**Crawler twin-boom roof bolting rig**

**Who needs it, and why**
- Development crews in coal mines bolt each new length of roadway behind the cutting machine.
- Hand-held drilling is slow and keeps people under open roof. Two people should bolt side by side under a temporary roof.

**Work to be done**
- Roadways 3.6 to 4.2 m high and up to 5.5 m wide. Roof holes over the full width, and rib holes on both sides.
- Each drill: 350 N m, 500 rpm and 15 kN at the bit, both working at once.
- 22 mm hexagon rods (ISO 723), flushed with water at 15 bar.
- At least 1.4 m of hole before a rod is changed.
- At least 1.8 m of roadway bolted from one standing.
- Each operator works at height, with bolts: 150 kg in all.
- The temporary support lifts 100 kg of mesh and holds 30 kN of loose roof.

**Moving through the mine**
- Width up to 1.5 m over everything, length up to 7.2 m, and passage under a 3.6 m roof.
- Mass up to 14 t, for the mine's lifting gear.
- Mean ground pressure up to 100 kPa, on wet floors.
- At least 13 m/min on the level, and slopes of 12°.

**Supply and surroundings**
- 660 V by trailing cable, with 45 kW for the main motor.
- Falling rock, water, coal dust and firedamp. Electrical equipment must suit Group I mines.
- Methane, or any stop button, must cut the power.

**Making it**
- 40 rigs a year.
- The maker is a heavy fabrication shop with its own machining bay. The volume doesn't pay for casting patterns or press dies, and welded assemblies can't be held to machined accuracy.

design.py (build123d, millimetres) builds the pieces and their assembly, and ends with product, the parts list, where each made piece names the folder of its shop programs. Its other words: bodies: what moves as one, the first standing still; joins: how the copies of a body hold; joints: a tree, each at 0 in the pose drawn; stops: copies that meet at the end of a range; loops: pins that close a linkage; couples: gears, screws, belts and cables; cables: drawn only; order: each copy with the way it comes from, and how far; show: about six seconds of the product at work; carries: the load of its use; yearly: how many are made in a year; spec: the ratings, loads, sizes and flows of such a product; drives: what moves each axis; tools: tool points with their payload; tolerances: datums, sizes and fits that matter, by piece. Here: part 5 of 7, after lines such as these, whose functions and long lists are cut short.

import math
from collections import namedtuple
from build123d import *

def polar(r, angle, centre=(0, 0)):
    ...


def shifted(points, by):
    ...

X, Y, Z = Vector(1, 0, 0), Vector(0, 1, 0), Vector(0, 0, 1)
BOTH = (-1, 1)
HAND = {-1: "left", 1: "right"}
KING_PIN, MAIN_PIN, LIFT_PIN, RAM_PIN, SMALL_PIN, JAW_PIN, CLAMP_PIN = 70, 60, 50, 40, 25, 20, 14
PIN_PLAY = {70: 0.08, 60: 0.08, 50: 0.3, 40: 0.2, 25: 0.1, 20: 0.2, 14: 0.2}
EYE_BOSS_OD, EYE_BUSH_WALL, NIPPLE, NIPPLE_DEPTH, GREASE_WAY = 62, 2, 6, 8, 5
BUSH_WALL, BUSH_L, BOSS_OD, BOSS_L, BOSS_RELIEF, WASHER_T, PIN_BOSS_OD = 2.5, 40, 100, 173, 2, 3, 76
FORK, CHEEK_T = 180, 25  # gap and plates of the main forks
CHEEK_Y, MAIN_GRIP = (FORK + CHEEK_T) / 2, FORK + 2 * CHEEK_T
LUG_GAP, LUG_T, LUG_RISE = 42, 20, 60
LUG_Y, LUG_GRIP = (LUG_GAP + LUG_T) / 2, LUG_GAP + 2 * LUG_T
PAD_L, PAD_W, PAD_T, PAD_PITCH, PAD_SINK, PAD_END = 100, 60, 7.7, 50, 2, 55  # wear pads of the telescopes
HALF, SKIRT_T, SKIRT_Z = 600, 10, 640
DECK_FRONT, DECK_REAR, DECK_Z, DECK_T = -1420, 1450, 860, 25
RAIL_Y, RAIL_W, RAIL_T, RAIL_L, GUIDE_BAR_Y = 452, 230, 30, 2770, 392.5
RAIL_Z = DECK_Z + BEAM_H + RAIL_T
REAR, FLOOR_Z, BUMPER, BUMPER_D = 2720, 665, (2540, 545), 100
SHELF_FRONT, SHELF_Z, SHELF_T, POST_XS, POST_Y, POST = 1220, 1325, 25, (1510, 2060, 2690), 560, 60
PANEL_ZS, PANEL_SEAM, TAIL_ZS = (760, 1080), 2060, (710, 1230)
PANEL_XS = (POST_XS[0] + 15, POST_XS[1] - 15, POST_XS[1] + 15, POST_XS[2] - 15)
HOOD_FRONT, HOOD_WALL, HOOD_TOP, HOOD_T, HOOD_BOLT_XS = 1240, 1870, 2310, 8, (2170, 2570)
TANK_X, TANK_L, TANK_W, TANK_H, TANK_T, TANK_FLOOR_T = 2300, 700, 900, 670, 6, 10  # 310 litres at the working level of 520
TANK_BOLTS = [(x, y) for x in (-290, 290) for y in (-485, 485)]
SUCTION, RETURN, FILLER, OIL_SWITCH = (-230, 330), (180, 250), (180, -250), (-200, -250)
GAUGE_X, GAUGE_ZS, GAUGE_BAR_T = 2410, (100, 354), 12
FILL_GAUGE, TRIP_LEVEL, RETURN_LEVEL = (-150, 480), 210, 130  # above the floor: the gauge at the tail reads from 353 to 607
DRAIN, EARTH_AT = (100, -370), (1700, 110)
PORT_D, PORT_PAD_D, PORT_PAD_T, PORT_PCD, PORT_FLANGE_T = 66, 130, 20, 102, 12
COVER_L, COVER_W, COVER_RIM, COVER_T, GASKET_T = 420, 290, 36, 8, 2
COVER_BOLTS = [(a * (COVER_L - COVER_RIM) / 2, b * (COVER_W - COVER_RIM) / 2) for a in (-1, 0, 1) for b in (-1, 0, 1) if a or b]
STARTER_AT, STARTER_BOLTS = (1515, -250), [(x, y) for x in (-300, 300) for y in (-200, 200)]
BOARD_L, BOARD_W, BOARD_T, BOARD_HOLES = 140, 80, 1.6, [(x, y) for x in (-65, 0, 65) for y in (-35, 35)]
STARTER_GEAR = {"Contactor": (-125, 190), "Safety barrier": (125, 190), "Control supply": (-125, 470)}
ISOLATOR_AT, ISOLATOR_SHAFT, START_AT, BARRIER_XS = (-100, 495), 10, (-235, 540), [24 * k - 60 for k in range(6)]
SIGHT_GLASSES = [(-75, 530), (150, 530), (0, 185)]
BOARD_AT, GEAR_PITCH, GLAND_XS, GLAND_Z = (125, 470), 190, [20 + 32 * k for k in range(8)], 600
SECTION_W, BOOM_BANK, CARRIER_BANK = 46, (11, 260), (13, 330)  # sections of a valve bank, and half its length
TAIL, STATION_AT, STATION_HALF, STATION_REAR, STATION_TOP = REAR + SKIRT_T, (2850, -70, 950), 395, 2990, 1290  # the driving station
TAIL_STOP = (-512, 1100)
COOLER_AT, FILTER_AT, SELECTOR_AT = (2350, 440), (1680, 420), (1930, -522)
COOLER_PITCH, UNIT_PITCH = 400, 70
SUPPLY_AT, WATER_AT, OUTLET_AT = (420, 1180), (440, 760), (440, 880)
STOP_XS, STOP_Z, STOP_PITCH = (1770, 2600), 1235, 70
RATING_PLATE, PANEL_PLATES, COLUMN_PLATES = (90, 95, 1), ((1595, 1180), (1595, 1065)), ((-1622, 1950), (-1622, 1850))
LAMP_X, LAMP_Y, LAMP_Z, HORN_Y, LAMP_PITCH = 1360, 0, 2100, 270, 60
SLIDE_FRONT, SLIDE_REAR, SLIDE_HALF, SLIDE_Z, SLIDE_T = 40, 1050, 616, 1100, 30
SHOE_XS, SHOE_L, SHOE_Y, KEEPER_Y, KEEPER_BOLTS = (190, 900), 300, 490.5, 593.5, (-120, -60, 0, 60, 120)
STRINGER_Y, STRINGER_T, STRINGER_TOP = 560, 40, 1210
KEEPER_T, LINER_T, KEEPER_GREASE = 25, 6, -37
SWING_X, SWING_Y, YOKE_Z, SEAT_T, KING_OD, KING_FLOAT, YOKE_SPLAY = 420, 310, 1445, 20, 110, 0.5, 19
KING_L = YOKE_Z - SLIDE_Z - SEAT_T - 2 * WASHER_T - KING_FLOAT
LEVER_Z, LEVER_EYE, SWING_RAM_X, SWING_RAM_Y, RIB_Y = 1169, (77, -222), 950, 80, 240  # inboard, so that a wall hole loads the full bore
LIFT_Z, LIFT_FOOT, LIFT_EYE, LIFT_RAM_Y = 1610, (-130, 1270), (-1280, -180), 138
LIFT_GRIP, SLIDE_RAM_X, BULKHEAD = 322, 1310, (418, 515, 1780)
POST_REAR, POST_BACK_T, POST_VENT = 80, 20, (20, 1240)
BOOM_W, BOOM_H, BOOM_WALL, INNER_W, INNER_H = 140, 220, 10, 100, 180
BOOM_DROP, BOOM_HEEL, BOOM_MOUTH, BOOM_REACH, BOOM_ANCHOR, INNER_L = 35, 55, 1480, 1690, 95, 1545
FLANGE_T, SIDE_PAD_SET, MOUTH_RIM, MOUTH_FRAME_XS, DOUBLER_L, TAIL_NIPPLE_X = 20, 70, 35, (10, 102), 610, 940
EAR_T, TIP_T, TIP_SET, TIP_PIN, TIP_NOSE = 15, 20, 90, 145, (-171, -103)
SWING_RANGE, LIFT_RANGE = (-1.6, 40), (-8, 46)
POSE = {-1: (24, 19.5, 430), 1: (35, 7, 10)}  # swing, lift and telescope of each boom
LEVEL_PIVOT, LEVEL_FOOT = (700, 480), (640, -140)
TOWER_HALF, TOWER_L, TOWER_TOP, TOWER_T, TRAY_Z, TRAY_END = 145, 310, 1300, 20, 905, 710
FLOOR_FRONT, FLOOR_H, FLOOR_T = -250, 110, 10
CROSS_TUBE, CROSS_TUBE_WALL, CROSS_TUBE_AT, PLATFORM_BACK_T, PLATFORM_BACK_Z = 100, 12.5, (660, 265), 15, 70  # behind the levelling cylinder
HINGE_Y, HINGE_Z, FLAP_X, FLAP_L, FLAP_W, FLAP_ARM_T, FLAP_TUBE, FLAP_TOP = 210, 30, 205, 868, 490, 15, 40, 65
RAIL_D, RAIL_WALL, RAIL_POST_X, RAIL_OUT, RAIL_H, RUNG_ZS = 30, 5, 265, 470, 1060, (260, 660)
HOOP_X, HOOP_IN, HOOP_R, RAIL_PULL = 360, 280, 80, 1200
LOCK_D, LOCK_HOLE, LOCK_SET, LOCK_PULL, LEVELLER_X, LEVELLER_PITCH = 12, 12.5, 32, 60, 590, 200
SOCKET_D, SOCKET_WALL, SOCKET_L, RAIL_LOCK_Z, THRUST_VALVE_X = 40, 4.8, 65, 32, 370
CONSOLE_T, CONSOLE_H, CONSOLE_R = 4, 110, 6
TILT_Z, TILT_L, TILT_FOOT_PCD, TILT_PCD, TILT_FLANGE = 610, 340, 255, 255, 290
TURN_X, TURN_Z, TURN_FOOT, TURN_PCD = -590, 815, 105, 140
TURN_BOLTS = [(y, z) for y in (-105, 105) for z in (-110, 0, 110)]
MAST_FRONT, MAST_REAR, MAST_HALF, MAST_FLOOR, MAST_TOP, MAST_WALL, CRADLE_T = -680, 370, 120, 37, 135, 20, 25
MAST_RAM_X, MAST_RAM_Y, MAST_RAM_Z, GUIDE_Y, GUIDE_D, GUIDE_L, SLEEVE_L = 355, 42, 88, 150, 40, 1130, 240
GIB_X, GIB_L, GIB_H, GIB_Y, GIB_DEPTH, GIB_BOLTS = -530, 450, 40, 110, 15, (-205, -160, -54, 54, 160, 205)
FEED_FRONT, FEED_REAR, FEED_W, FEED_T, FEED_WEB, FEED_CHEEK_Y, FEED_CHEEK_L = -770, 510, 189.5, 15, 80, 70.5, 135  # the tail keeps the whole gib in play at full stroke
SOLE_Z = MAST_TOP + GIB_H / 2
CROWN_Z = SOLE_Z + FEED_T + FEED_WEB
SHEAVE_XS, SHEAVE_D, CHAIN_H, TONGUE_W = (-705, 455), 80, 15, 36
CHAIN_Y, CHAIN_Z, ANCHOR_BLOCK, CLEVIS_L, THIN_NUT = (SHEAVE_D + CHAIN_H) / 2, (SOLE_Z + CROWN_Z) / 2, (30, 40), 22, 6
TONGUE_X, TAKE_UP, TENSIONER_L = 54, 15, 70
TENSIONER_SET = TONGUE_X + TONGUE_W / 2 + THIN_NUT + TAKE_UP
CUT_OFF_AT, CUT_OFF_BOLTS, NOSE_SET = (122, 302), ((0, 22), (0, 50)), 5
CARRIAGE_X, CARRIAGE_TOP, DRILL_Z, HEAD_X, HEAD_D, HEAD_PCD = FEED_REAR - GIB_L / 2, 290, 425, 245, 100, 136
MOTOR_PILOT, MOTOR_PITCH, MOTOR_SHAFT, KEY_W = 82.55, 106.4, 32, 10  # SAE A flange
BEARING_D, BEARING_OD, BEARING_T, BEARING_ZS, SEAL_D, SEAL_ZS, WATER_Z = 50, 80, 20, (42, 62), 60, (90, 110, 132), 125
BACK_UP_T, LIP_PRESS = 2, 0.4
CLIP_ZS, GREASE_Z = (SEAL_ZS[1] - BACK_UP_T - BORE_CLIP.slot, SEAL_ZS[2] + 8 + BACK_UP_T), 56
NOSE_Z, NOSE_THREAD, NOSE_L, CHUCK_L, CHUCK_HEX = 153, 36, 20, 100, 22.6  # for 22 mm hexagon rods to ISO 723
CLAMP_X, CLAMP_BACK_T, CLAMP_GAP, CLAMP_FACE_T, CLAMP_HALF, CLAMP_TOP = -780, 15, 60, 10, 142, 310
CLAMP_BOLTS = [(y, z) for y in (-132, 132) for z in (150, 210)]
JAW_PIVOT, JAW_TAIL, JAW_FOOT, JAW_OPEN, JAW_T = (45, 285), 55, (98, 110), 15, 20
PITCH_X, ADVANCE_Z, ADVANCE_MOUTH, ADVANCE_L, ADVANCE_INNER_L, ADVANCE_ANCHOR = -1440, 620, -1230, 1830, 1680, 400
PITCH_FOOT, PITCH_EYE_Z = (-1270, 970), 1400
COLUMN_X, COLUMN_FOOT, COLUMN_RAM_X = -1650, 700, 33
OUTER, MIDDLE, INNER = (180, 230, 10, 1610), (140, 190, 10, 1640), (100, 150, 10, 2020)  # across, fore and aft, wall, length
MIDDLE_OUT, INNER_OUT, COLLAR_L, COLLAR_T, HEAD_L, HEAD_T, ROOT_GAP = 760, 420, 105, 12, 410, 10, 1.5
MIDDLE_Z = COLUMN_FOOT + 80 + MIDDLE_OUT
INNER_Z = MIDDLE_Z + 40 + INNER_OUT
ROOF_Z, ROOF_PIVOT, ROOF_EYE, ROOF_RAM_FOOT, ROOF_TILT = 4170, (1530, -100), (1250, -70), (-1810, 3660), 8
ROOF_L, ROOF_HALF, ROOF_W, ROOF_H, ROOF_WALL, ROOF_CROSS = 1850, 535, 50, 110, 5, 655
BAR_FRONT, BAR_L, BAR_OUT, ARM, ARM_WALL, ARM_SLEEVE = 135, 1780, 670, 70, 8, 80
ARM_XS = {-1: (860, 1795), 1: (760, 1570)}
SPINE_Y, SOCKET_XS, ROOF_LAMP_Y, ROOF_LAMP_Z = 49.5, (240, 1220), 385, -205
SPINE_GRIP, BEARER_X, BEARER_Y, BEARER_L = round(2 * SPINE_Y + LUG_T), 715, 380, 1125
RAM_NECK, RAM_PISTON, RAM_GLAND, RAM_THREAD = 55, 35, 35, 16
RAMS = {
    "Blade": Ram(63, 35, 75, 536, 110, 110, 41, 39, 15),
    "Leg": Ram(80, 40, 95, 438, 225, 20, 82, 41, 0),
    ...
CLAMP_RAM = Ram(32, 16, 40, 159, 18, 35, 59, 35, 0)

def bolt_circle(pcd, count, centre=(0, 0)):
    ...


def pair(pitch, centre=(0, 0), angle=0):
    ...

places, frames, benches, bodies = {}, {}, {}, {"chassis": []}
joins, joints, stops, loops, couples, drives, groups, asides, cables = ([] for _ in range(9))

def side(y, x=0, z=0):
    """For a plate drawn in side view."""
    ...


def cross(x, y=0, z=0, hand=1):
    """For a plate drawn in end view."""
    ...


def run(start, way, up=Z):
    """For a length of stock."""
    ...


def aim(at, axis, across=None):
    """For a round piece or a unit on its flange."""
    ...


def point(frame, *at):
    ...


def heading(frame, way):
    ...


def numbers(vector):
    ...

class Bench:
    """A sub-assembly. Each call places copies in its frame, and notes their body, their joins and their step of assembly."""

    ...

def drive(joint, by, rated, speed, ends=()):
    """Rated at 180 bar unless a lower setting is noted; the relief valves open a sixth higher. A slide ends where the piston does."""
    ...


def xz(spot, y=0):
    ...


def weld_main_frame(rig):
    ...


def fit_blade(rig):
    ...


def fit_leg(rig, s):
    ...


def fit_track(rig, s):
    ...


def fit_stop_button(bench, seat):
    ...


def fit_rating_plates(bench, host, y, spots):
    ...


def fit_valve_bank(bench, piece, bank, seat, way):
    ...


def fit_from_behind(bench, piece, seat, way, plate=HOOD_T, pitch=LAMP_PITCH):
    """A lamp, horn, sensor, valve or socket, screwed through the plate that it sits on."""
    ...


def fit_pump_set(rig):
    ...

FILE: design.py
def fit_tank(rig):
    tank = Bench("tank", "chassis", Pos(TANK_X, 0, SHELF_Z + TANK_FLOOR_T))
    floor = tank.put("Tank floor", Pos(0, 0, -TANK_FLOOR_T / 2), Z)
    for at in (SUCTION, DRAIN):
        tank.put("Tank pad", Pos(*at, -TANK_FLOOR_T - PORT_PAD_T / 2), -Z, [floor])
    walls = [tank.put("Tank side", side(s * (TANK_W - TANK_T) / 2), Z, [floor]) for s in BOTH]
    tank.put("Tank baffle", cross(0), Z * 700, [floor, *walls])
    end = TANK_L / 2 - 12
    walls += [tank.put(piece, cross(s * end), X * s, [floor, *walls]) for s, piece in zip(BOTH, ("Tank end", "Tank back"))]
    gauges = {wall: aim((GAUGE_X - TANK_X, s * TANK_W / 2, sum(GAUGE_ZS) / 2), Y * s, Z) for s, wall in zip(BOTH, walls)}
    gauges[walls[-1]] = aim((end + TANK_T / 2, *FILL_GAUGE), X, Z)
    for wall, seat in gauges.items():
        tank.put("Gauge bar", seat * Pos(0, 0, GAUGE_BAR_T / 2), heading(seat, Z), [wall])
    top = TANK_H + TANK_FLOOR_T
    tank.put("Tank lid", Pos(0, 0, top - TANK_FLOOR_T / 2), Z, walls)
    for piece, at, pitch in (("Return filter", RETURN, 150), ("Filler breather", FILLER, UNIT_PITCH + 20), ("Oil switch", OIL_SWITCH, UNIT_PITCH + 20)):
        tank.put(piece, Pos(*at, top), Z * 600)
        tank.screws("Cap screw M8x20", Z, [(x, y, top + 10) for x, y in pair(pitch, at)])
    tank.put("Tank gasket", Pos(0, 0, top + GASKET_T / 2), Z)
    tank.put("Tank cover", Pos(0, 0, top + GASKET_T + COVER_T / 2), Z)
    tank.screws("Cap screw M8x20", Z, [(x, y, top + GASKET_T + COVER_T) for x, y in COVER_BOLTS])
    for seat in gauges.values():
        tank.put("Level gauge", seat * Pos(0, 0, GAUGE_BAR_T), heading(seat, Z))
        tank.unit(heading(seat, Z), *[("Gauge bolt", seat * Pos(u, v, GAUGE_BAR_T + 22)) for u, v in pair(GAUGE_ZS[1] - GAUGE_ZS[0])])
    for piece, at in (("Suction valve", SUCTION), ("Drain valve", DRAIN)):
        seat = Pos(*at, -TANK_FLOOR_T - PORT_PAD_T)
        tank.put(piece, seat, -Z)
        tank.screws("Cap screw M10x25", -Z, [point(seat, u, v, -PORT_FLANGE_T) for u, v in bolt_circle(PORT_PCD, 4)])
    rig.fit(tank, Z)
    rig.screws("Hex bolt M12x30", Z, [(TANK_X + x, y, SHELF_Z + TANK_FLOOR_T) for x, y in TANK_BOLTS])


def fit_starter(rig):
    box = Bench("starter", "chassis", Pos(*STARTER_AT, SHELF_Z))
    box.put("Starter box", Pos(), Z)
    for piece, at in STARTER_GEAR.items():
        box.put(piece, side(280, *at), [Y * -20, X * math.copysign(15, -at[0]), Y * -630])
        box.screws("Cap screw M8x20", -Y, [xz(spot, 272) for spot in pair(GEAR_PITCH, at)])
    box.put("Stop board", side(268, *BOARD_AT), Y * -650)
    box.screws("Cap screw M3x8", -Y, [xz(spot, 268 - BOARD_T) for spot in shifted(BOARD_HOLES, BOARD_AT)])
    seat = cross(-253, *ISOLATOR_AT)
    box.put("Isolator", seat, [X * 60, Y * -450])
    box.screws("Cap screw M8x20", X, [point(seat, u, v, 8) for u, v in pair(GEAR_PITCH)], further=120, then=[Y * -450])
    box.unit(-Y, ("Starter door", side(-300)), *[("Sight glass", side(-302, *at)) for at in SIGHT_GLASSES])
    box.screws("Cap screw M10x40", -Y, [(x, -320, z) for x in (-255, 255) for z in (60, 348, 635)])
    rig.fit(box, Z)
    rig.screws("Hex bolt M12x30", Z, [(x, y, SHELF_Z + 15) for x, y in shifted(STARTER_BOLTS, STARTER_AT)])
    rig.put("Earth lug", Pos(*EARTH_AT, SHELF_Z), [Z * 30])
    rig.screws("Hex bolt M10x25", Z, [(*EARTH_AT, SHELF_Z + 3)])


def fit_hood(rig):
    hood = Bench("hood", "chassis")
    roof = hood.put("Hood roof", Pos(0, 0, HOOD_TOP - HOOD_T / 2), Z)
    walls = [hood.put("Hood wall", cross(x), -Z, [roof]) for x in (HOOD_WALL + 15, REAR - 5)]
    hood.put("Lamp bracket", cross(LAMP_X + HOOD_T / 2), -Z, [roof])
    walls.append(hood.put("Hood fascia", cross(HOOD_FRONT + HOOD_T / 2), -X, [roof]))
    for s in BOTH:
        hood.put("Hood side", side(s * (HALF - HOOD_T / 2)), Y * s, [roof, *walls])
    fit_from_behind(hood, "Lamp", aim((LAMP_X, LAMP_Y, LAMP_Z), -X, Y), -X)
    fit_from_behind(hood, "Horn", aim((LAMP_X, HORN_Y, LAMP_Z + 40), -X, Y), -Z)
    fit_from_behind(hood, "Methane sensor", aim((1600, 400, HOOD_TOP - HOOD_T), -Z, X), -Z)
    rig.fit(hood, Z * 1000)
    for s in BOTH:
        rig.screws("Hex bolt M10x25", Y * s, [(x, s * HALF, SHELF_Z + 20) for x in HOOD_BOLT_XS])


def fit_tail(rig):
    tail, seat = Bench("tail", "chassis"), Pos(STATION_AT) * Rot(0, 0, 90)
    back = tail.put("Tail panel", cross(REAR + SKIRT_T / 2), X)
    flats = [tail.put("Station tray", seat * Pos(0, 0, -SKIRT_T / 2), X, [back]), tail.put("Station roof", Pos(TAIL, STATION_AT[1], STATION_TOP - 2 * HOOD_T), X, [back])]
    for s in BOTH:
        tail.put("Station cheek", side(STATION_AT[1] + s * (STATION_HALF + HOOD_T / 2)), Y * s, [back, *flats])
    rig.fit(tail, X)
    rig.screws("Hex bolt M10x25", X, [(TAIL, s * POST_Y, z) for s in BOTH for z in TAIL_ZS])
    for piece, at in (("Mains inlet", SUPPLY_AT), ("Water inlet", WATER_AT), ("Water outlet", OUTLET_AT)):
        fit_from_behind(rig, piece, cross(TAIL, *at), X, SKIRT_T, UNIT_PITCH)
    fit_valve_bank(rig, "Carrier valve bank", CARRIER_BANK, seat, X)
    fit_stop_button(rig, cross(TAIL, *TAIL_STOP))


def fit_power_unit(rig):
    fit_tail(rig)
    rig.put("Oil cooler", Pos(*COOLER_AT, FLOOR_Z), Z * 700)
    rig.screws("Hex bolt M10x25", Z, [(x, y + 95, FLOOR_Z + 15) for x, y in pair(COOLER_PITCH, COOLER_AT)])
    shelf = Bench("shelf", "chassis", Pos(0, 0, SHELF_Z))
    plate = shelf.put("Shelf", Pos(0, 0, -SHELF_T / 2), Z)
    for s in BOTH:
        shelf.put("Hood bar", Pos(HOOD_BOLT_XS[0] - 50, s * (HALF - HOOD_T - 15), 20), Z, [plate])
    for piece, at in (("Pressure filter", FILTER_AT), ("Selector valve", SELECTOR_AT)):
        shelf.put(piece, Pos(*at, -SHELF_T), -Z)
        shelf.screws("Cap screw M10x40", Z, [(x, y, 0) for x, y in pair(UNIT_PITCH, at)])
    rig.fit(shelf, Z * 500)
    rig.screws("Cap screw M16x45", Z, [(x, s * POST_Y, SHELF_Z) for x in POST_XS for s in BOTH])
    fit_tank(rig)
    fit_starter(rig)
    fit_hood(rig)
    for s in BOTH:
        for piece, xs, x in (("Side panel", PANEL_XS[:2], STOP_XS[0]), ("Side door", PANEL_XS[2:], STOP_XS[1])):
            rig.put(piece, side(s * (HALF - SKIRT_T / 2)), Y * s)
            rig.screws("Hex bolt M10x25", Y * s, [(u, s * HALF, z) for u in xs for z in PANEL_ZS])
            fit_stop_button(rig, aim((x, s * HALF, STOP_Z), Y * s, X))
    fit_rating_plates(rig, "Side panel-1", -HALF, PANEL_PLATES)


def swing_frame(s):
    return Pos(SWING_X, s * SWING_Y, 0) * Rot(0, 0, -s * POSE[s][0])


def boom_frame(s):
    return swing_frame(s) * Pos(0, 0, LIFT_Z) * Rot(0, POSE[s][1], 0) * Pos(0, 0, BOOM_DROP)


def tip_frame(s):
    return boom_frame(s) * Pos(-BOOM_REACH - POSE[s][2], 0, 0)


def platform_frame(s):
    return tip_frame(s) * Rot(0, -POSE[s][1], 0) * Pos(-xz(LEVEL_PIVOT))


def mast_frame(s):
    return platform_frame(s) * Pos(TURN_X, 0, TURN_Z)


def fit_swing_post(slide, s):
    name, swing, axis = f"{HAND[s]} post", POSE[s][0], Vector(SWING_X, s * SWING_Y, 0)
    post, foot = Bench(name, name, swing_frame(s)), SLIDE_Z + SEAT_T + WASHER_T
    boss = post.put("King boss", Pos(0, 0, foot), Z)
    levers = [post.put("Swing lever", Pos(0, 0, LEVER_Z + k * LUG_Y) * Rot(90 - 90 * s, 0, 0), Z * 400, [boss]) for k in BOTH]
    top = post.put("Post diaphragm", Pos(0, 0, 1370), Z, [boss])
    cheeks = [post.put("Post cheek", side(k * CHEEK_Y), Z, [levers[1], top]) for k in BOTH]
    post.put("Post front", cross(-78), -X, [*cheeks, top, levers[1]])
    post.put("Post back", cross(POST_REAR - POST_BACK_T / 2), X, [*cheeks, top, levers[1]])
    for k, cheek in zip(BOTH, cheeks):
        post.put("Post doubler", side(k * (MAIN_GRIP + CHEEK_T) / 2), Y * k, [cheek])
    post.put("Pin boss", run(xz(LIFT_FOOT, -MAIN_GRIP / 2), Y, -X), Y, cheeks)
    post.bushes("King bush", boss, (0, 0, foot + KING_L / 2), Z, KING_L)
    slide.joint(f"{HAND[s]} swing", "hinge", "slide", name, axis + Z * LEVER_Z, Z * -s, [a - swing for a in SWING_RANGE])
    rear, eye = Vector(SWING_RAM_X, s * SWING_RAM_Y, LEVER_Z), point(post.frame, LEVER_EYE[0], s * LEVER_EYE[1], LEVER_Z)
    drive(f"{HAND[s]} swing", slide.linkage(f"{HAND[s]} swing", "Swing", "slide", rear, name, eye, Z * s, X * -1000), 37000, 5)
    slide.pin(LIFT_PIN, LUG_GRIP, rear, Z, further=10, then=[Y * (-s * SWING_RAM_Y), X * -1000], stop=("Swing anchor", X))
    slide.put("King washer", Pos(axis + Z * (foot - WASHER_T / 2)), -X)
    slide.fit(post, [heading(post.frame, X * -60), X * -700])
    slide.put("King washer", Pos(axis + Z * (YOKE_Z - (KING_FLOAT + WASHER_T) / 2)), heading(post.frame, -X))
    slide.pin(KING_PIN, YOKE_Z - SLIDE_Z + 2 * SLIDE_T, axis + Z * ((YOKE_Z + SLIDE_Z) / 2), Z, stop=("Slide yoke", X))
    slide.pin(LIFT_PIN, LUG_GRIP, eye, Z, name, stop=("Swing lever", heading(post.frame, Y * s)))


def fit_slide(rig):
    slide, under = Bench("slide", "slide"), SLIDE_Z - SLIDE_T
    foot = Vector(SLIDE_RAM_X, 0, DECK_Z + LUG_RISE)
    head = foot - X * RAMS["Slide"].closed
    base = slide.put("Slide base", Pos(0, 0, SLIDE_Z - SLIDE_T / 2), Z)
    front, rear = slide.put("Slide front wall", cross(590), Z, [base]), slide.put("Slide rear wall", cross(SLIDE_REAR - 10), Z, [base])
    ribs = [slide.put("Slide rib", side(s * RIB_Y), Z * 400, [base, front, rear]) for s in BOTH]
    for k in BOTH:
        slide.put("Swing anchor", Pos(0, 0, LEVER_Z + k * LUG_Y), Z * 400, [rear, *ribs])
    for s in BOTH:
        slide.put("King seat", Pos(SWING_X, s * SWING_Y, SLIDE_Z), Z, [base])
        slide.put("Slide lug", side(s * LUG_Y, head.X, head.Z), -Z, [base])
        for x in SHOE_XS:
            slide.put("Slide packer", Pos(x, s * SHOE_Y, under - 12.5), -Z, [base])
            slide.put("Keeper block", Pos(x - SHOE_L / 2, s * KEEPER_Y, under - 35.5), -Z, [base])
        stringer = slide.put("Slide stringer", side(s * STRINGER_Y), Z, [base, front, rear])
        plate = slide.put("Slide side", side(s * 585), Y * s, [base, rear, stringer])
        slide.put("Hose bulkhead", cross(BULKHEAD[0], s * BULKHEAD[1], BULKHEAD[2], s), -X, [plate])
    slide.put("Slide yoke", Pos(0, 0, YOKE_Z + SLIDE_T / 2), Z * 500, [front, *ribs])
    for s in BOTH:
        for x in SHOE_XS:
            slide.put("Slide pad", run((x + s * SHOE_L / 2, s * SHOE_Y, RAIL_Z + 7.5), X * -s, -Z), -Z)
            slide.screws("Sunk screw M8x25", -Z, [(u, v, RAIL_Z + PAD_SINK) for u, v in pair(200, (x, s * SHOE_Y))])
            slide.nipple((x, s * SHOE_Y, SLIDE_Z), Z)
            seat = Pos(x, s * KEEPER_Y, RAIL_Z - RAIL_T - 1) * Rot(0, 0, 90 - 90 * s)
            slide.put("Keeper liner", seat * Pos(0, 0, -LINER_T / 2), -Z)
            slide.put("Keeper", seat * Pos(0, 0, -LINER_T - KEEPER_T / 2), -Z)
            slide.screws("Hex bolt M16x55", -Z, [point(seat, u, 0, -LINER_T - KEEPER_T) for u in KEEPER_BOLTS])
            slide.nipple(point(seat, 0, KEEPER_GREASE, -LINER_T - KEEPER_T), -Z)
        fit_swing_post(slide, s)
    ram, travel = rig.cylinder("Slide", foot, head, -Y, Z, "chassis", "slide"), (0, RAMS["Slide"].stroke)
    rig.pin(RAM_PIN, LUG_GRIP, foot, Y)
    rig.fit(slide, X * -2600)
    rig.pin(RAM_PIN, LUG_GRIP, head, Y, "slide")
    rig.joint("boom slide", "slide", "chassis", "slide", (SWING_X, 0, RAIL_Z), -X, travel)
    drive("boom slide", ram, 55000, 100, travel)


def fit_boom(rig, s):
    hand, (_, lift, reach) = HAND[s], POSE[s]
    inner = Bench(f"{hand} inner boom", f"{hand} inner boom", tip_frame(s))
    inner.inner_box("Inner boom", INNER_L, "Tip plate", wide=(Y, -Y))
    boom = Bench(f"{hand} boom", f"{hand} boom", boom_frame(s))
    ram = inner.cylinder("Telescope", X * (BOOM_REACH + reach - BOOM_ANCHOR), X * TIP_PIN, -Y, X * 1500, boom.body, inner.body)
    inner.pin(RAM_PIN, INNER_W + 2 * TIP_T, X * TIP_PIN, Y * s)
    tube = boom.put("Outer boom", Pos(-BOOM_MOUTH, 0, 0), Z)
    ears = [boom.put("Boom ear", side(k * (BOOM_W + EAR_T) / 2), Y * k, [tube]) for k in BOTH]
    plates = [boom.put("Collar plate", side(k * (BOOM_W + EAR_T) / 2), Y * k, [tube]) for k in BOTH]
    boom.put("Collar strap", Pos(-1155, 0, -(BOOM_H + EAR_T) / 2), -Z, [tube])
    boom.put("Box doubler", Pos(-1210, 0, (BOOM_H + EAR_T) / 2), Z, [tube])
    for x in reversed(MOUTH_FRAME_XS):
        boom.put("Mouth frame", cross(x - BOOM_MOUTH), -X, [tube])
    boom.put("Pin boss", run(xz(LIFT_EYE, -MAIN_GRIP / 2), Y, -Z), Y, plates)
    boom.bushes("Main bush", boom.put("Pivot boss", side(BOSS_L / 2, 0, -BOOM_DROP), Y, ears), (0, 0, -BOOM_DROP), Y, BOSS_L)
    boom.fit(inner, X * -1500)
    boom.pin(RAM_PIN, BOOM_W, X * -BOOM_ANCHOR, Y * s)
    boom.mouth_pads(Pos(-BOOM_MOUTH, 0, 0), BOOM_W, BOOM_H, BOOM_WALL, drawn_out=inner.body if reach < PAD_L else None, wide=(Y, -Y))
    boom.nipple((TAIL_NIPPLE_X - BOOM_MOUTH, 0, BOOM_H / 2), Z)
    travel = (-reach, RAMS["Telescope"].stroke - reach)
    rig.frame, post = swing_frame(s), f"{hand} post"
    rig.fit(boom, Z * 400)
    rig.pivot(Z * LIFT_Z, Z, Y * -s, post, "Post cheek")
    rig.joint(f"{hand} lift", "hinge", post, boom.body, Z * LIFT_Z, Y, [a - lift for a in LIFT_RANGE])
    boom.joint(f"{hand} telescope", "slide", boom.body, inner.body, X * -BOOM_MOUTH, -X, travel)
    drive(f"{hand} telescope", ram, 69000, 100, travel)  # it pulls 40 kN; at full reach the greased pads take 25
    eye = point(rig.frame.inverse() * boom.frame, xz(LIFT_EYE))
    for k, which in ((-s, "inner"), (s, "outer")):
        ram = rig.linkage(f"{hand} {which} lift", "Lift", post, xz(LIFT_FOOT, k * LIFT_RAM_Y), boom.body, eye + Y * (k * LIFT_RAM_Y), -Y, [Y * (k * 8), X * -150, Y * (k * 200)])
    for spot, way, out, body in ((xz(LIFT_FOOT), Y * -s, -X, post), (eye, Y * s, heading(Rot(0, lift, 0), -Z), boom.body)):
        rig.pin(LIFT_PIN, LIFT_GRIP, spot, way, body, further=28, then=[X * -250])
        rig.put("Set screw", aim(spot + out * ((LIFT_PIN - PIN_PLAY[LIFT_PIN]) / 2 + 20), out), [out * 25], body=body)
    drive(f"{hand} lift", ram, 86000, 4)


def fit_flap(deck, s, k, lowered):
    """The flap on side k of the platform; one pin locks it, raised or lowered, and another keeps its rail in."""
    name = f"{HAND[s]} {'outer' if lowered else 'inner'} flap"
    hinge = Pos(FLAP_X, k * HINGE_Y, HINGE_Z) * Rot(0, 0, 90 - 90 * k)
    flap, z = Bench(name, name, deck.frame * hinge * Rot(0 if lowered else 90, 0, 0)), FLAP_TOP - 5 - FLAP_TUBE / 2
    bearers = [flap.put("Flap bearer", Pos(FLAP_ARM_T - FLAP_L / 2, y, z), Z) for y in (50 + FLAP_TUBE / 2, FLAP_W - FLAP_TUBE / 2)]
    flap.put("Flap rib", run((0, 50 + FLAP_TUBE, z), Y), Z, bearers)
    arms = [flap.put("Flap arm", cross(e * (FLAP_L - FLAP_ARM_T) / 2), X * e, bearers) for e in BOTH]
    tread = flap.put("Flap tread", Pos(0, 0, FLAP_TOP - 2.5), Z, bearers + arms)
    if lowered:
        for e in BOTH:
            flap.put("Rail socket", run((e * RAIL_POST_X, RAIL_OUT, FLAP_TOP), Z, X), Z, [tread])
    deck.fit(flap, Y * k)
    for e in BOTH:
        deck.pin(SMALL_PIN, 36, (FLAP_X + e * (FLAP_L / 2 + 3), k * HINGE_Y, HINGE_Z), X * e)
    lock = (FLAP_X + FLAP_L / 2 + 21, k * (HINGE_Y - LOCK_SET), HINGE_Z + LOCK_SET)
    deck.put("Flap lock pin", aim(lock, X, Z), [X * LOCK_PULL], body=f"{name} lock")
    deck.joint(f"{name} lock", "slide", deck.body, f"{name} lock", lock, X, (0, LOCK_PULL), comes_out=True)  # its balls keep it in until its button is pressed
    deck.joint(name, "hinge", deck.body, name, hinge.position, X * k, (0, 90) if lowered else (-90, 0), holds_by="hand", after={f"{name} lock": LOCK_PULL})
    if lowered:  # the rail is pulled out, with the roof frame raised clear, before this flap is folded
        joints[-1]["after"] |= {f"{HAND[s]} guard rail lock": LOCK_PULL, f"{HAND[s]} guard rail": RAIL_PULL, "upper stage": 300}
        rail = Bench(f"{HAND[s]} guard rail", f"{HAND[s]} guard rail", flap.frame * Pos(0, RAIL_OUT, FLAP_TOP))
        posts = [rail.put("Rail post", run((e * RAIL_POST_X, 0, 0), Z, X), Y) for e in BOTH]
        for height in RUNG_ZS:
            rail.put("Rail rung", Pos(RAIL_D / 2 - RAIL_POST_X, 0, height), Y, posts)
        hoop = rail.put("Rail hoop", Pos(0, 0, RAIL_H), Z, posts)
        for e in BOTH:
            rail.put("Rail plug", aim((e * HOOP_X, -HOOP_IN, RAIL_H), -Y), -Y, press=[hoop])
        deck.fit(rail, Z)
        lock, pin = (RAIL_POST_X + SOCKET_D / 2, 0, RAIL_LOCK_Z), f"{rail.name} lock"
        deck.put("Rail lock pin", deck.frame.inverse() * rail.frame * aim(lock, X, Y), [X * (k * LOCK_PULL)], body=pin)
        rail.joint(pin, "slide", name, pin, lock, X, (0, LOCK_PULL), comes_out=True)
        rail.joint(rail.name, "slide", name, rail.body, (0, 0, 0), Z, (0, RAIL_PULL), comes_out=True, holds_by="hand", after={pin: LOCK_PULL})


def fit_wrist(deck, s):
    hand, seat = HAND[s], aim((0, 0, TILT_Z), -X, -Y)
    wrist = Bench(f"{hand} wrist", f"{hand} wrist", deck.frame)
    tilt = deck.unit(-X, ("Tilt actuator", seat), ("Tilt actuator shaft", seat, wrist.body))
    deck.screws("Unpainted cap screw M16x45", -X, [point(seat, u, v, 22) for u, v in bolt_circle(TILT_FOOT_PCD, 8)], singly=True)
    disc = wrist.put("Wrist disc", cross(-TILT_L - 12.5, 0, TILT_Z), -X)
    webs = [wrist.put("Wrist web", side(k * 58, 0, TILT_Z), -X, [disc]) for k in BOTH]
    wrist.put("Wrist seat", cross(TURN_X + TURN_FOOT + 10, 0, TILT_Z), -X, webs)
    turn = wrist.unit(-X, ("Turn actuator", Pos(TURN_X, 0, TURN_Z)), ("Turn actuator shaft", Pos(TURN_X, 0, TURN_Z), f"{hand} mast"))
    for k in BOTH:  # the screws come in from the side, under the actuator's collar
        wrist.screws("Unpainted cap screw M16x45", -X, [(TURN_X + TURN_FOOT - 22, y, TILT_Z + z) for y, z in TURN_BOLTS if k * y > 0], further=1, then=[Y * k * 40])
    deck.fit(wrist, -X)
    deck.screws("Cap screw M16x45", X, [point(seat, u, v, TILT_L - 25) for u, v in bolt_circle(TILT_PCD, 12)], wrist.body, singly=True)
    deck.joint(f"{hand} mast tilt", "hinge", deck.body, wrist.body, (-TILT_L, 0, TILT_Z), X * -s, (-135, 135))  # the last 40 degrees inward need the inner flap lowered
    deck.joint(f"{hand} mast turn", "hinge", wrist.body, f"{hand} mast", (TURN_X, 0, TURN_Z), Z * s, (-90, 90))
    drive(f"{hand} mast tilt", tilt, 6200, 15)
    drive(f"{hand} mast turn", turn, 3750, 15)


def fit_platform(rig, s):
    hand, lift = HAND[s], POSE[s][1]
    deck = Bench(f"{hand} platform", f"{hand} platform", platform_frame(s))
    front = deck.put("Platform front", cross(FLOOR_FRONT + 10), Z)
    cheeks = [deck.put("Platform cheek", side(k * CHEEK_Y), X, [front]) for k in BOTH]
    tube = deck.put("Platform tube", run(xz(CROSS_TUBE_AT, -FORK / 2), Y), X, cheeks)
    deck.put("Platform back", cross(CROSS_TUBE_AT[0] + (CROSS_TUBE + PLATFORM_BACK_T) / 2), X, [*cheeks, tube])
    deck.put("Platform belly", Pos(0, 0, 4), -Z, cheeks)
    deck.put("Post guard", Pos(405, 0, 3) * Rot(0, 45, 0), -Z, cheeks)
    floor = deck.put("Platform floor", Pos(0, 0, FLOOR_H + FLOOR_T / 2), Z, [front, *cheeks])
    for k, cheek in zip(BOTH, cheeks):
        ear = deck.put("Hinge ear", cross(FLAP_X + FLAP_L / 2 + 11, hand=k), Y * k, [cheek])
        deck.put("Platform edge", side(k * (TOWER_HALF - 10)), Y * k, [front, ear, floor])
    tower = deck.put("Tower front", cross(TOWER_T / 2), Z, [floor])
    sides = [deck.put("Tower side", side(k * (TOWER_HALF - 6)), Y * k, [floor, tower]) for k in BOTH]
    tray = deck.put("Valve tray", Pos(0, 0, TRAY_Z - 6), X, [tower, *sides])
    end = deck.put("Console end", cross(TRAY_END + TOWER_T / 2), X, [tray])
    for k in BOTH:
        deck.put("Tray gusset", side(k * (TOWER_HALF - 6)), Y * k, [tray, end])
    fit_from_behind(deck, "Self-levelling valve", aim((LEVELLER_X, 0, TRAY_Z - 12), -Z, Y), [Z * -160, Y * 400], 12, LEVELLER_PITCH)
    fit_from_behind(deck, "Thrust valve", aim((THRUST_VALVE_X, 0, TRAY_Z - 12), -Z, Y), [Z * -160, Y * 400], 12, LEVELLER_PITCH)
    fit_valve_bank(deck, "Valve bank", BOOM_BANK, Pos((TOWER_T + TRAY_END) / 2, 0, TRAY_Z) * Rot(0, 0, 90 + 90 * s), Z * 700)
    deck.put("Console hood", Pos(0, 0, TOWER_TOP), Z)
    for k in BOTH:
        deck.screws("Painted cap screw M8x20", Y * k, [(x, k * (TOWER_HALF + CONSOLE_T), TOWER_TOP - 70) for x in (TOWER_T / 2, TRAY_END + TOWER_T / 2)])
    fit_stop_button(deck, aim((TRAY_END + TOWER_T, 0, 1180), X, Y))
    fit_wrist(deck, s)
    fit_flap(deck, s, -s, False)
    fit_flap(deck, s, s, True)
    rig.frame, inner = deck.frame, f"{hand} inner boom"
    nose = point(deck.frame.inverse() * tip_frame(s), xz(TIP_NOSE))
    rig.fit(deck, X * -400)
    rig.pivot(xz(LEVEL_PIVOT), Z, Y * s, deck.body, "Platform cheek")
    # It follows the lift through the self-levelling valve, and has a lever to trim it: listed as an axis of its own
    rig.joint(f"{hand} levelling", "hinge", inner, deck.body, xz(LEVEL_PIVOT), -Y, [a - lift for a in LIFT_RANGE])
    drive(f"{hand} levelling", rig.linkage(f"{hand} levelling", "Levelling", deck.body, xz(LEVEL_FOOT), inner, nose, -Y, xz(LEVEL_FOOT) - nose), 31000, 4)
    rig.pin(RAM_PIN, MAIN_GRIP, xz(LEVEL_FOOT), Y * s, deck.body, stop=("Platform cheek", Z))
    rig.pin(RAM_PIN, INNER_W + 2 * TIP_T, nose, Y * s, inner, stop=("Tip plate", (xz(LEVEL_PIVOT) - nose).normalized()))


def fit_drill_head(carriage, hand):
    spindle = f"{hand} spindle"
    head = Bench(f"{hand} drill head", carriage.body, carriage.frame * aim((HEAD_X, 0, DRILL_Z), -X, -Y))
    housing = head.put("Spindle housing", Pos(), Z)
    seats = [aim(Z * z, Z * k) for z, k in zip(BEARING_ZS, BOTH)]
    for seat in seats:
        head.put("Spindle bearing cup", seat, heading(seat, Z), press=[housing])
    rotor = Bench(spindle, spindle, head.frame)
    shaft = rotor.put("Spindle", Pos(), Z)
    rotor.put("Spindle bearing cone", seats[1], -Z, press=[shaft])
    head.fit(rotor, Z)
    head.put("Spindle bearing cone", seats[0], -Z, press=[shaft], body=spindle)
    head.put("Spindle nut", Pos(0, 0, BEARING_ZS[0] - BEARING_T - 11), -Z, body=spindle)
    head.put("Spindle seal", aim(Z * (SEAL_ZS[0] + 8), -Z), Z, press=[housing])
    head.put("Seal circlip", Pos(0, 0, CLIP_ZS[0] + 0.05), Z)  # supports and circlips take the water's 3.3 kN
    head.put("Seal support", Pos(0, 0, SEAL_ZS[1] - BACK_UP_T / 2), Z)
    head.put("Water seal", aim(Z * SEAL_ZS[1], Z), Z, press=[housing])
    head.put("Water seal", aim(Z * (SEAL_ZS[2] + 8), -Z), Z, press=[housing])
    head.put("Seal support", Pos(0, 0, CLIP_ZS[1] - BACK_UP_T / 2), Z)
    head.put("Seal circlip", Pos(0, 0, CLIP_ZS[1] + 0.05), Z)
    head.put("Chuck seal", Pos(0, 0, NOSE_Z + NOSE_L), Z, body=spindle)
    head.put("Chuck", Pos(0, 0, NOSE_Z), Z, body=spindle)
    head.put("Set screw", aim((0, NOSE_THREAD / 2 + 20, NOSE_Z + 10), Y), Y, body=spindle)
    motor = head.unit(-Z, ("Drill motor", Pos()), ("Drill motor shaft", Pos(), spindle))
    head.screws("Cap screw M12x30", -Z, [(u, v, -16) for u, v in pair(MOTOR_PITCH)])
    head.joint(spindle, "hinge", carriage.body, spindle, Z * BEARING_ZS[0], Z)
    drives.append({"joint": spindle, "by": motor, "rated": 350, "peak": 420, "speed": 3000})
    carriage.fit(head, X)
    carriage.screws("Cap screw M10x40", -X, [(HEAD_X - 50, y, z) for y, z in bolt_circle(HEAD_PCD, 4, (0, DRILL_Z))])
    carriage.put("Water valve", Pos(HEAD_X - WATER_Z, 0, DRILL_Z + HEAD_D / 2), Z)
    carriage.put("Grease nipple", aim((HEAD_X - GREASE_Z, -HEAD_D / 2, DRILL_Z), -Y), -Y)

def fit_gibs(bench, x, z, up, anchor_side, body):
    """Two gibs, pushed on from the sides and screwed from where up points to; one carries a chain anchor."""
    for k in BOTH:
        seat, rise = Pos(x, k * GIB_Y, z) * Rot(0, 0, 90 - 90 * k), GIB_H / 2
        bench.put("Gib", seat, Y * k, body=body)
        if k == anchor_side:
            anchor = Bench(f"{body} anchor", body, bench.frame)
            plate = anchor.put("Chain anchor", seat * Pos(0, 0, up * (rise + 12.5)), Z)
            for e in BOTH:
                anchor.put("Anchor block", run((x + e * TONGUE_X - TONGUE_W / 2, k * CHAIN_Y, z + up * (rise + ANCHOR_BLOCK[1] / 2)), X, Z * up), Y * -k, [plate])
            for e in BOTH:
                bolt = Bench(f"{body} {'front' if e < 0 else 'rear'} tensioner", body, bench.frame)
                bolt.put("Chain tensioner", aim((x + e * TENSIONER_SET, k * CHAIN_Y, CHAIN_Z), X * e, Z), X * e)
                bolt.put("Thin nut M12", aim((x + e * (TONGUE_X + TONGUE_W / 2), k * CHAIN_Y, CHAIN_Z), X * e, Z), X * -e)
                anchor.fit(bolt, X * e)
                anchor.put("Nut M12", aim((x + e * (TONGUE_X - TONGUE_W / 2), k * CHAIN_Y, CHAIN_Z), X * -e, Z), [X * (-e * 18), Z * (up * 60)])
            bench.fit(anchor, [X * (up * 85), Y * (k * 300)])
            rise += 25
        bench.screws("Cap screw M10x80" if k == anchor_side else "Cap screw M10x55", Z * up, [(x + u, k * GIB_Y, z + up * rise) for u in GIB_BOLTS], body)
        bench.nipple(point(seat, 0, 15, 0), Y * k, body)


def fit_top_plate(mast, s):
    hand, back, face = HAND[s], CLAMP_X - CLAMP_BACK_T, CLAMP_X - CLAMP_BACK_T - CLAMP_GAP
    top, middle = Bench(f"{hand} top plate", f"{hand} top plate", mast.frame), back - CLAMP_GAP / 2
    plate = top.put("Clamp back", cross(back + CLAMP_BACK_T / 2), X)
    top.put("Clamp bottom", Pos(middle, 0, 30), -X, [plate])
    for k in BOTH:
        top.put("Clamp side", run((middle, k * (CLAMP_HALF - 10), 120), Z, -X), -X, [plate])
    for k in BOTH:
        top.put("Guide rod", Pos(CLAMP_X, k * GUIDE_Y, MAST_RAM_Z), X)
        top.screws("Unpainted cap screw M16x45", -X, [(back, k * GUIDE_Y, MAST_RAM_Z)])
    mast.fit(top, X * -1200)
    mast.screws("Unpainted cap screw M16x45", -X, [(back, -MAST_RAM_Y, MAST_RAM_Z)], top.body)
    pins = []
    for k, which in ((-s, "inner"), (s, "outer")):
        name = f"{hand} {which} jaw"
        jaw = Bench(name, name, mast.frame)
        pivot, foot = Vector(middle, k * JAW_PIVOT[0], JAW_PIVOT[1]), Vector(middle, k * JAW_FOOT[0], JAW_FOOT[1])
        place = cross(*pivot, k) * Rot(0, 0, -JAW_OPEN)
        jaw.put("Clamp jaw", place, Z)
        jaw.joint(name, "hinge", top.body, name, pivot, X * k, (0, JAW_OPEN))
        drive(name, jaw.linkage(name, "Clamp", top.body, foot, name, point(place, JAW_TAIL, 0, 0), X, -Z), 750, 30)
        jaw.pin(CLAMP_PIN, CLAMP_RAM.rod_eye, point(place, JAW_TAIL, 0, 0), -X)
        mast.put("Jaw spacer", aim(pivot + X * (CLAMP_GAP / 2 - 0.25), -X), Z, body=top.body)
        mast.fit(jaw, -X)
        mast.put("Jaw spacer", aim(pivot - X * (CLAMP_GAP / 2 - 0.25), X), -X, body=top.body)
        pins += [(JAW_PIN, pivot), (CLAMP_PIN, foot)]
    lid = Bench(f"{hand} clamp face", top.body, mast.frame)
    plate = lid.put("Clamp face", cross(face - CLAMP_FACE_T / 2), X)
    for k in BOTH:
        lid.put("Prong", aim((face - CLAMP_FACE_T, k * 100, 60), -X), -X, [plate])
    mast.fit(lid, -X)
    mast.screws("Hex bolt M10x25", -X, [(face - CLAMP_FACE_T, y, z) for y, z in CLAMP_BOLTS], top.body)
    for d, spot in pins:
        mast.pin(d, CLAMP_BACK_T + CLAMP_GAP + CLAMP_FACE_T, spot + X * ((CLAMP_BACK_T - CLAMP_FACE_T) / 2), -X, top.body)


def fit_mast(rig, s):
    hand, frame = HAND[s], mast_frame(s)
    mast, beam, carriage = (Bench(f"{hand} {name}", f"{hand} {name}", frame) for name in ("mast", "feed beam", "carriage"))
    plate = carriage.put("Carriage plate", Pos(CARRIAGE_X, 0, CARRIAGE_TOP - 10), Z)
    bracket = carriage.put("Head bracket", cross(HEAD_X - 37.5), Z, [plate])
    for k in BOTH:
        carriage.put("Carriage cheek", side(k * 86), Y * k, [plate, bracket])
    fit_drill_head(carriage, hand)

    web = beam.put("Feed web", Pos(SHEAVE_XS[0] + 60, 0, CHAIN_Z), Z)
    sole, crown = (beam.put("Feed flange", Pos(0, 0, z), Z * k, [web]) for z, k in ((SOLE_Z, -1), (CROWN_Z, 1)))
    lug = beam.put("Feed lug", cross(FEED_FRONT + 10, MAST_RAM_Y), -Z, [sole])
    beam.put("Feed gusset", side(FEED_CHEEK_Y), -Z, [sole, lug])
    for k in BOTH:
        for x in (FEED_FRONT, FEED_REAR - FEED_CHEEK_L):
            beam.put("Feed cheek", side(k * FEED_CHEEK_Y, x), Y * k, [sole, crown])
    nose = beam.put("Feed nose", cross(FEED_FRONT + NOSE_SET + 10, hand=-s), Z, [crown])
    beam.put("Hose plate", side(-s * 156), Y * -s, [nose])
    for x, k, which in zip(SHEAVE_XS, BOTH, ("front", "rear")):
        sheave = Bench(f"{hand} {which} sheave", f"{hand} {which} sheave", frame * Pos(x, 0, CHAIN_Z))
        wheel = sheave.put("Chain sheave", Pos(0, 0, (1 - FEED_WEB) / 2), Z)
        for e in BOTH:
            sheave.put("Sheave bush", aim(Z * (e * (FEED_WEB - 1) / 2), Z * -e), Z * e, press=[wheel])
        beam.fit(sheave, X * k)
        beam.pin(SMALL_PIN, FEED_WEB + 2 * FEED_T, (x, 0, CHAIN_Z), Z)
        sheave.joint(sheave.name, "hinge", beam.body, sheave.body, (0, 0, 0), Z)

    floor = mast.put("Mast floor", Pos(0, 0, (CRADLE_T + MAST_FLOOR) / 2), Z)
    mast.put("Mast cradle", Pos(0, 0, CRADLE_T / 2), -Z, [floor])
    walls = [mast.put("Mast wall", side(k * GIB_Y), Z, [floor]) for k in BOTH]
    mast.put("Mast end", cross(MAST_RAM_X + MAST_WALL / 2), X, [floor, *walls])
    guides = [mast.put("Guide sleeve", aim((MAST_FRONT, k * GUIDE_Y, MAST_RAM_Z), X), Y * k, [wall]) for k, wall in zip(BOTH, walls)]
    for k, guide in zip(BOTH, guides):
        for e in BOTH:
            mast.put("Guide bush", aim((MAST_FRONT + (1 + e) * SLEEVE_L / 2, k * GUIDE_Y, MAST_RAM_Z), X * -e), X * e, press=[guide])
    rig.frame, rig.body = frame, mast.body
    rig.fit(mast, [Z * 30, X * -300])
    rig.screws("Cap screw M16x45", Z, [(x, y, CRADLE_T) for x, y in bolt_circle(TURN_PCD, 8)])
    rams = {}
    for kind, y, x, moved in (("Extension", -MAST_RAM_Y, CLAMP_X, f"{hand} top plate"), ("Feed", MAST_RAM_Y, FEED_FRONT + 20, beam.body)):
        rams[kind] = rig.cylinder(kind, (MAST_RAM_X, y, MAST_RAM_Z), (x, y, MAST_RAM_Z), Y, Z, mast.body, moved)
        rig.screws("Unpainted cap screw M16x45", X, [(MAST_RAM_X + MAST_WALL, y, MAST_RAM_Z)])
    beam.fit(carriage, Z)
    fit_gibs(beam, CARRIAGE_X, CROWN_Z, -1, s, carriage.body)
    rig.fit(beam, Z)
    fit_gibs(rig, GIB_X, SOLE_Z, 1, -s, mast.body)
    rig.screws("Hex bolt M16x45", -X, [(FEED_FRONT, MAST_RAM_Y, MAST_RAM_Z)], beam.body)
    seat = cross(FEED_FRONT + NOSE_SET + 20, -s * CUT_OFF_AT[0], CUT_OFF_AT[1])
    rig.put("Feed cut-off valve", seat, [X * 60, Z * 400], body=beam.body)
    rig.screws("Cap screw M8x30", -X, [point(seat, u, v, -20) for u, v in CUT_OFF_BOLTS], beam.body)
    fit_top_plate(rig, s)
    travel = (0, RAMS["Feed"].stroke)
    rig.joint(f"{hand} mast extension", "slide", mast.body, f"{hand} top plate", (MAST_FRONT, 0, MAST_RAM_Z), -X, travel)
    rig.joint(f"{hand} feed", "slide", mast.body, beam.body, (MAST_FRONT, 0, SOLE_Z), -X, travel, after={f"{hand} mast extension": travel[1]})  # the cut-off valve stops the beam 10 mm short of the top plate
    rig.joint(f"{hand} carriage", "slide", beam.body, carriage.body, (CARRIAGE_X, 0, CROWN_Z), -X, travel)
    couples.append({"follows": f"{hand} carriage", "drive": f"{hand} feed", "ratio": 1, "cable": True})
    drive(f"{hand} mast extension", rams["Extension"], 15500, 100, travel)  # at the thrust valve's 80 bar
    drive(f"{hand} feed", rams["Feed"], 46500, 42, travel)  # at the thrust valve's 150 bar: 15 kN at the bit, after the reeving, the weights and a friction of 0.2 in the gibs
    rig.body = "chassis"


def upright(z):
    """For a column box that is drawn from its top."""
    return run((COLUMN_X, 0, z), -Z, X)


def fit_column(rig):
    inner, top = Bench("inner column", "inner column"), INNER_Z + INNER[3]
    tube = inner.put("Inner column", upright(top), Z)
    sides, _ = inner.jacket("Head", tube, upright(top), *INNER[:2], HEAD_T)
    inner.put("Column cap", Pos(COLUMN_X, 0, top + 10), Z, [tube])
    for k, plate in zip(BOTH, sides):
        inner.put("Head cheek", side(k * (INNER[0] / 2 + HEAD_T + LUG_T / 2)), Y * k, [plate])
    inner.tail_pads(upright(top), INNER[3], *INNER[:2])

    middle, mouth = Bench("middle column", "middle column"), MIDDLE_Z + MIDDLE[3]
    tube = middle.put("Middle column", upright(mouth), Z)
    _, faces = middle.jacket("Collar", tube, upright(mouth), *MIDDLE[:2], COLLAR_T)
    for k in BOTH:
        middle.put("Collar ear", side(k * 55, COLUMN_X - MIDDLE[1] / 2 - COLLAR_T, mouth), -X, faces[:1])
    middle.put("Middle base", Pos(COLUMN_X, 0, MIDDLE_Z - 10), -Z, [tube])
    middle.tail_pads(upright(mouth), MIDDLE[3], *MIDDLE[:2])
    front, rear = COLUMN_X - COLUMN_RAM_X, COLUMN_X + COLUMN_RAM_X
    upper = middle.cylinder("Upper column", (rear, 0, MIDDLE_Z), (rear, 0, top), Y, Z * 1700, middle.body, inner.body)
    middle.screws("Cap screw M16x45", -Z, [(rear, 0, MIDDLE_Z - 20)])
    lower = middle.cylinder("Lower column", (front, 0, COLUMN_FOOT + MIDDLE_OUT + RAMS["Lower column"].closed), (front, 0, COLUMN_FOOT), Y, Z * -1200, middle.body, "column")
    middle.screws("Cap screw M10x40", -Z, [(x, y, MIDDLE_Z - 35) for x, y in pair(88, (front, 0), 90)])
    middle.fit(inner, Z * 2100)
    middle.screws("Cap screw M16x45", Z, [(rear, 0, top + 20)], inner.body)
    middle.mouth_pads(upright(mouth), *MIDDLE[:3], collar=COLLAR_T)

    column, mouth = Bench("column", "column"), COLUMN_FOOT + OUTER[3]
    eye = Vector(COLUMN_X + OUTER[1] / 2 + LUG_RISE, 0, PITCH_EYE_Z)
    tube = column.put("Outer column", upright(mouth), Z)
    column.put("Column base", Pos(COLUMN_X, 0, COLUMN_FOOT - 10), -Z, [tube])
    column.put("Column doubler", cross(COLUMN_X - OUTER[1] / 2 - 5), -X, [tube])
    for k in BOTH:
        column.put("Column foot", side(k * CHEEK_Y), Y * k, [tube])
        column.put("Pitch lug", side(k * LUG_Y, eye.X, eye.Z), X, [tube])
    column.fit(middle, Z * 1700)
    column.screws("Cap screw M16x45", -Z, [(front, 0, COLUMN_FOOT - 20)])
    column.mouth_pads(upright(mouth), *OUTER[:3])
    fit_rating_plates(column, tube, -OUTER[0] / 2, COLUMN_PLATES)

    beam, pivot = Bench("advance beam", "advance beam", Pos(PITCH_X, 0, ADVANCE_Z)), Vector(PITCH_X, 0, ADVANCE_Z)
    beam.inner_box("Advance beam", ADVANCE_INNER_L, "Horn plate")
    advance = beam.cylinder("Advance", X * (ADVANCE_ANCHOR - PITCH_X), X * TIP_PIN, -Y, X * 1800, "chassis", beam.body)
    beam.pin(RAM_PIN, INNER_W + 2 * TIP_T, X * TIP_PIN, -Y)
    rig.fit(beam, X * -1900)
    rig.pin(RAM_PIN, BOOM_W, (ADVANCE_ANCHOR, 0, ADVANCE_Z), -Y, further=220)
    rig.mouth_pads(Pos(ADVANCE_MOUTH, 0, ADVANCE_Z), BOOM_W, BOOM_H, BOOM_WALL, drawn_out=beam.body)
    rig.fit(column, X * -500)
    rig.pivot(pivot, -Z, -Y, column.body, "Column foot")
    rig.joint("support advance", "slide", "chassis", beam.body, (ADVANCE_MOUTH, 0, ADVANCE_Z), -X, (0, RAMS["Advance"].stroke))
    drive("support advance", advance, 37000, 100, (0, RAMS["Advance"].stroke))  # at 120 bar
    rig.joint("support pitch", "hinge", beam.body, column.body, pivot, -Y, (-15, 15))
    drive("support pitch", rig.linkage("pitch", "Pitch", beam.body, xz(PITCH_FOOT), column.body, eye, -Y, [Vector(120, 0, 60), Z * 300]), 32000, 3)  # upright or leaning forward; 18 kN m leaning fully back, where the roof asks least
    rig.pin(RAM_PIN, INNER_W + 2 * TIP_T, xz(PITCH_FOOT), -Y, beam.body, stop=("Horn plate", -Z))
    rig.pin(RAM_PIN, LUG_GRIP, eye, -Y, column.body, stop=("Pitch lug", -X))
    for name, on, moved, ram, out in (("lower stage", column, middle, lower, MIDDLE_OUT), ("upper stage", middle, inner, upper, INNER_OUT)):
        travel = (-out, RAMS["Upper column"].stroke - out)
        rig.joint(name, "slide", on.body, moved.body, (COLUMN_X, 0, mouth), Z, travel)
        drive(name, ram, 35000, 80, travel)


ROOF_FRAME = Pos(COLUMN_X, 0, ROOF_Z) * Rot(0, -ROOF_TILT, 0) * Pos(-xz(ROOF_PIVOT))


def fit_roof(rig):
    roof, z, inside = Bench("roof frame", "roof frame", ROOF_FRAME), ROOF_H / 2, ROOF_HALF - ROOF_W
    rails = [roof.put(f"{HAND[s].title()} roof rail", Pos(0, s * (inside + ROOF_W / 2), z), Z) for s in BOTH]
    sleeves = [roof.put("Roof sleeve", run((x, -inside, z), Y), Z, rails) for s in BOTH for x in ARM_XS[s]]
    bars = [roof.put("Roof cross bar", run((x, -inside, z), Y), Z, rails) for x in (ROOF_W / 2, ROOF_CROSS)]
    centre = roof.put("Roof centre bar", Pos(ROOF_W, 0, z), Z, bars)
    spines = [roof.put("Roof spine", side(s * SPINE_Y), -Z, sleeves) for s in BOTH]
    boss = roof.put("Roof boss", aim(xz(ROOF_PIVOT, -SPINE_GRIP / 2), Y, X), Y, spines)
    for s, rail in zip(BOTH, rails):
        roof.put("Roof bearer", Pos(BEARER_X, s * BEARER_Y, z + ARM_SLEEVE), Z, sleeves)
        roof.put("Roof gusset", Pos(ROOF_W, s * inside, 20) * Rot(90 + 90 * s, 0, 0), Z, [rail, bars[0]])
        roof.put("Roof gusset", Pos(ROOF_W, s * ROOF_W / 2, 20) * Rot(90 - 90 * s, 0, 0), Z, [centre, bars[0]])
        for e in BOTH:
            roof.put("Tube cap", cross(ROOF_L / 2 + e * (ROOF_L / 2 + 2), s * (inside + ROOF_W / 2), z), X * e, [rail])
        for x in SOCKET_XS:
            roof.put("Mesh socket", run((x, s * (inside - 30), 50), Z, X), Z, [rail])
    back = roof.put("Lamp guard back", cross(ROOF_CROSS, ROOF_LAMP_Y), -Z, bars[1:])
    guards = [roof.put("Lamp guard side", side(ROOF_LAMP_Y + k * 83, ROOF_CROSS), Y * k, [back]) for k in BOTH]
    roof.put("Lamp guard floor", Pos(ROOF_CROSS - 64, ROOF_LAMP_Y, -292), -Z, guards)
    roof.bushes("Pivot bush", boss, xz(ROOF_PIVOT), Y, SPINE_GRIP)
    roof.nipple(xz(ROOF_PIVOT) + X * (EYE_BOSS_OD / 2), X)
    fit_from_behind(roof, "Lamp", aim((ROOF_CROSS - HOOD_T / 2, ROOF_LAMP_Y, ROOF_LAMP_Z), -X, Y), -X)
    for s in BOTH:
        name, y, x = f"{HAND[s]} side bar", ROOF_HALF + BAR_OUT + 2, ARM_XS[s][0]
        bar = Bench(name, name, ROOF_FRAME)
        tube = bar.put(f"{HAND[s].title()} side bar", Pos(BAR_FRONT, s * (y + ROOF_W / 2), z), Z)
        for u in ARM_XS[s]:
            bar.put("Side bar arm", run((u, s * y, z), Y * -s), Y * -s, [tube])
        for e in BOTH:
            bar.put("Tube cap", cross(BAR_FRONT + BAR_L / 2 + e * (BAR_L / 2 + 2), s * (y + ROOF_W / 2), z), X * e, [tube])
        ram = roof.cylinder("Side bar", (x, -s * inside, z), (x, s * y, z), X, Y * (s * 1100), roof.body, name)
        roof.screws("Cap screw with thread lock M16x30", Y * -s, [(x, -s * (inside + ROOF_WALL), z)], further=60)
        roof.fit(bar, Y * (s * 1100))
        roof.screws("Cap screw with thread lock M16x30", Y * s, [(x, s * (y + ROOF_WALL), z)], name, further=60)
        roof.joint(name, "slide", roof.body, name, (x, s * inside, z), Y * s, (-BAR_OUT, 0))
        drive(name, ram, 10000, 100, (-BAR_OUT, 0))  # at 80 bar
    rig.fit(roof, Z * 400)
    pivot, eye = Vector(COLUMN_X, 0, ROOF_Z), point(ROOF_FRAME, xz(ROOF_EYE))
    rig.pin(RAM_PIN, 160, pivot, -Y, "inner column", stop=("Head cheek", -Z))
    rig.joint("roof tilt", "hinge", "inner column", roof.body, pivot, -Y, (-15 - ROOF_TILT, 15 - ROOF_TILT))
    drive("roof tilt", rig.linkage("roof tilt", "Roof", "inner column", xz(ROOF_RAM_FOOT), roof.body, eye, Y, Vector(-300, 0, -200)), 21900, 3)
    rig.pin(RAM_PIN, 160, xz(ROOF_RAM_FOOT), -Y, "inner column", stop=("Head cheek", X))
    rig.pin(RAM_PIN, SPINE_GRIP, eye, -Y, roof.body, stop=("Roof spine", Z))


def build_rig():
    rig = Bench("rig", "chassis")
    weld_main_frame(rig)
    fit_slide(rig)
    fit_column(rig)
    fit_blade(rig)
    fit_roof(rig)
    for s in BOTH:
        fit_track(rig, s)
        fit_leg(rig, s)
    fit_pump_set(rig)
    fit_power_unit(rig)
    for s in BOTH:
        fit_boom(rig, s)
        fit_platform(rig, s)
        fit_mast(rig, s)
    return groups + rig.steps


order = build_rig()


# ---------------------------------------------------------------- hoses, cables and chains
HOSE, SLEEVED, CORD, CHAIN = "black rubber", "#26272b plastic", "black rubber", "blackened steel"
STRAIGHT_RUN, VALVE_SET = 640, RAM_NECK + RAMS["Lift"].valve + 35
# A Z of slack in the frame's front bay pays out as the roof support advances and rises. Its bends: centre, first and last angle
FOLD_BENDS = (((-212, 435), 120, 180), ((-462, 415), 0, -90), ((-940, 415), 270, 90), ((-400, 665), -90, 90), ((-838, 665), 90, 180), ((-1088, 685), 0, -60))
FOLD_R, FOLD_STEP = 125, 15
FRAME_FOLD = [polar(FOLD_R, angle, centre) for centre, first, last in FOLD_BENDS for angle in (*range(first, last, FOLD_STEP if last > first else -FOLD_STEP), last)]
TERMINAL_XS, TERMINAL_Y = (-52, -39, -26, -13, 13, 26, 39, 52), 34


def lay(d, *legs, finish=HOSE):
    """Each leg is a body and the points that it carries, in its own frame; long runs lie straight."""
    spots = []
    for body, *points in legs:
        for at in (point(frames[body], *at) for at in points):
            if spots and (at - spots[-1][1]).length > STRAIGHT_RUN:
                before, ease = spots[-1], (at - spots[-1][1]).normalized() * 120
                spots += [(before[0], before[1] + ease), (body, at - ease)]
            spots.append((body, at))
    spans = [b - a for (_, a), (_, b) in zip(spots, spots[1:])]
    ways = [(a / a.length**2 + b / b.length**2).normalized() for a, b in zip(spans[:1] + spans, spans + spans[-1:])]
    cables.append({"d": d, "finish": finish, "through": [[body, numbers(at), numbers(way)] for (body, at), way in zip(spots, ways)]})
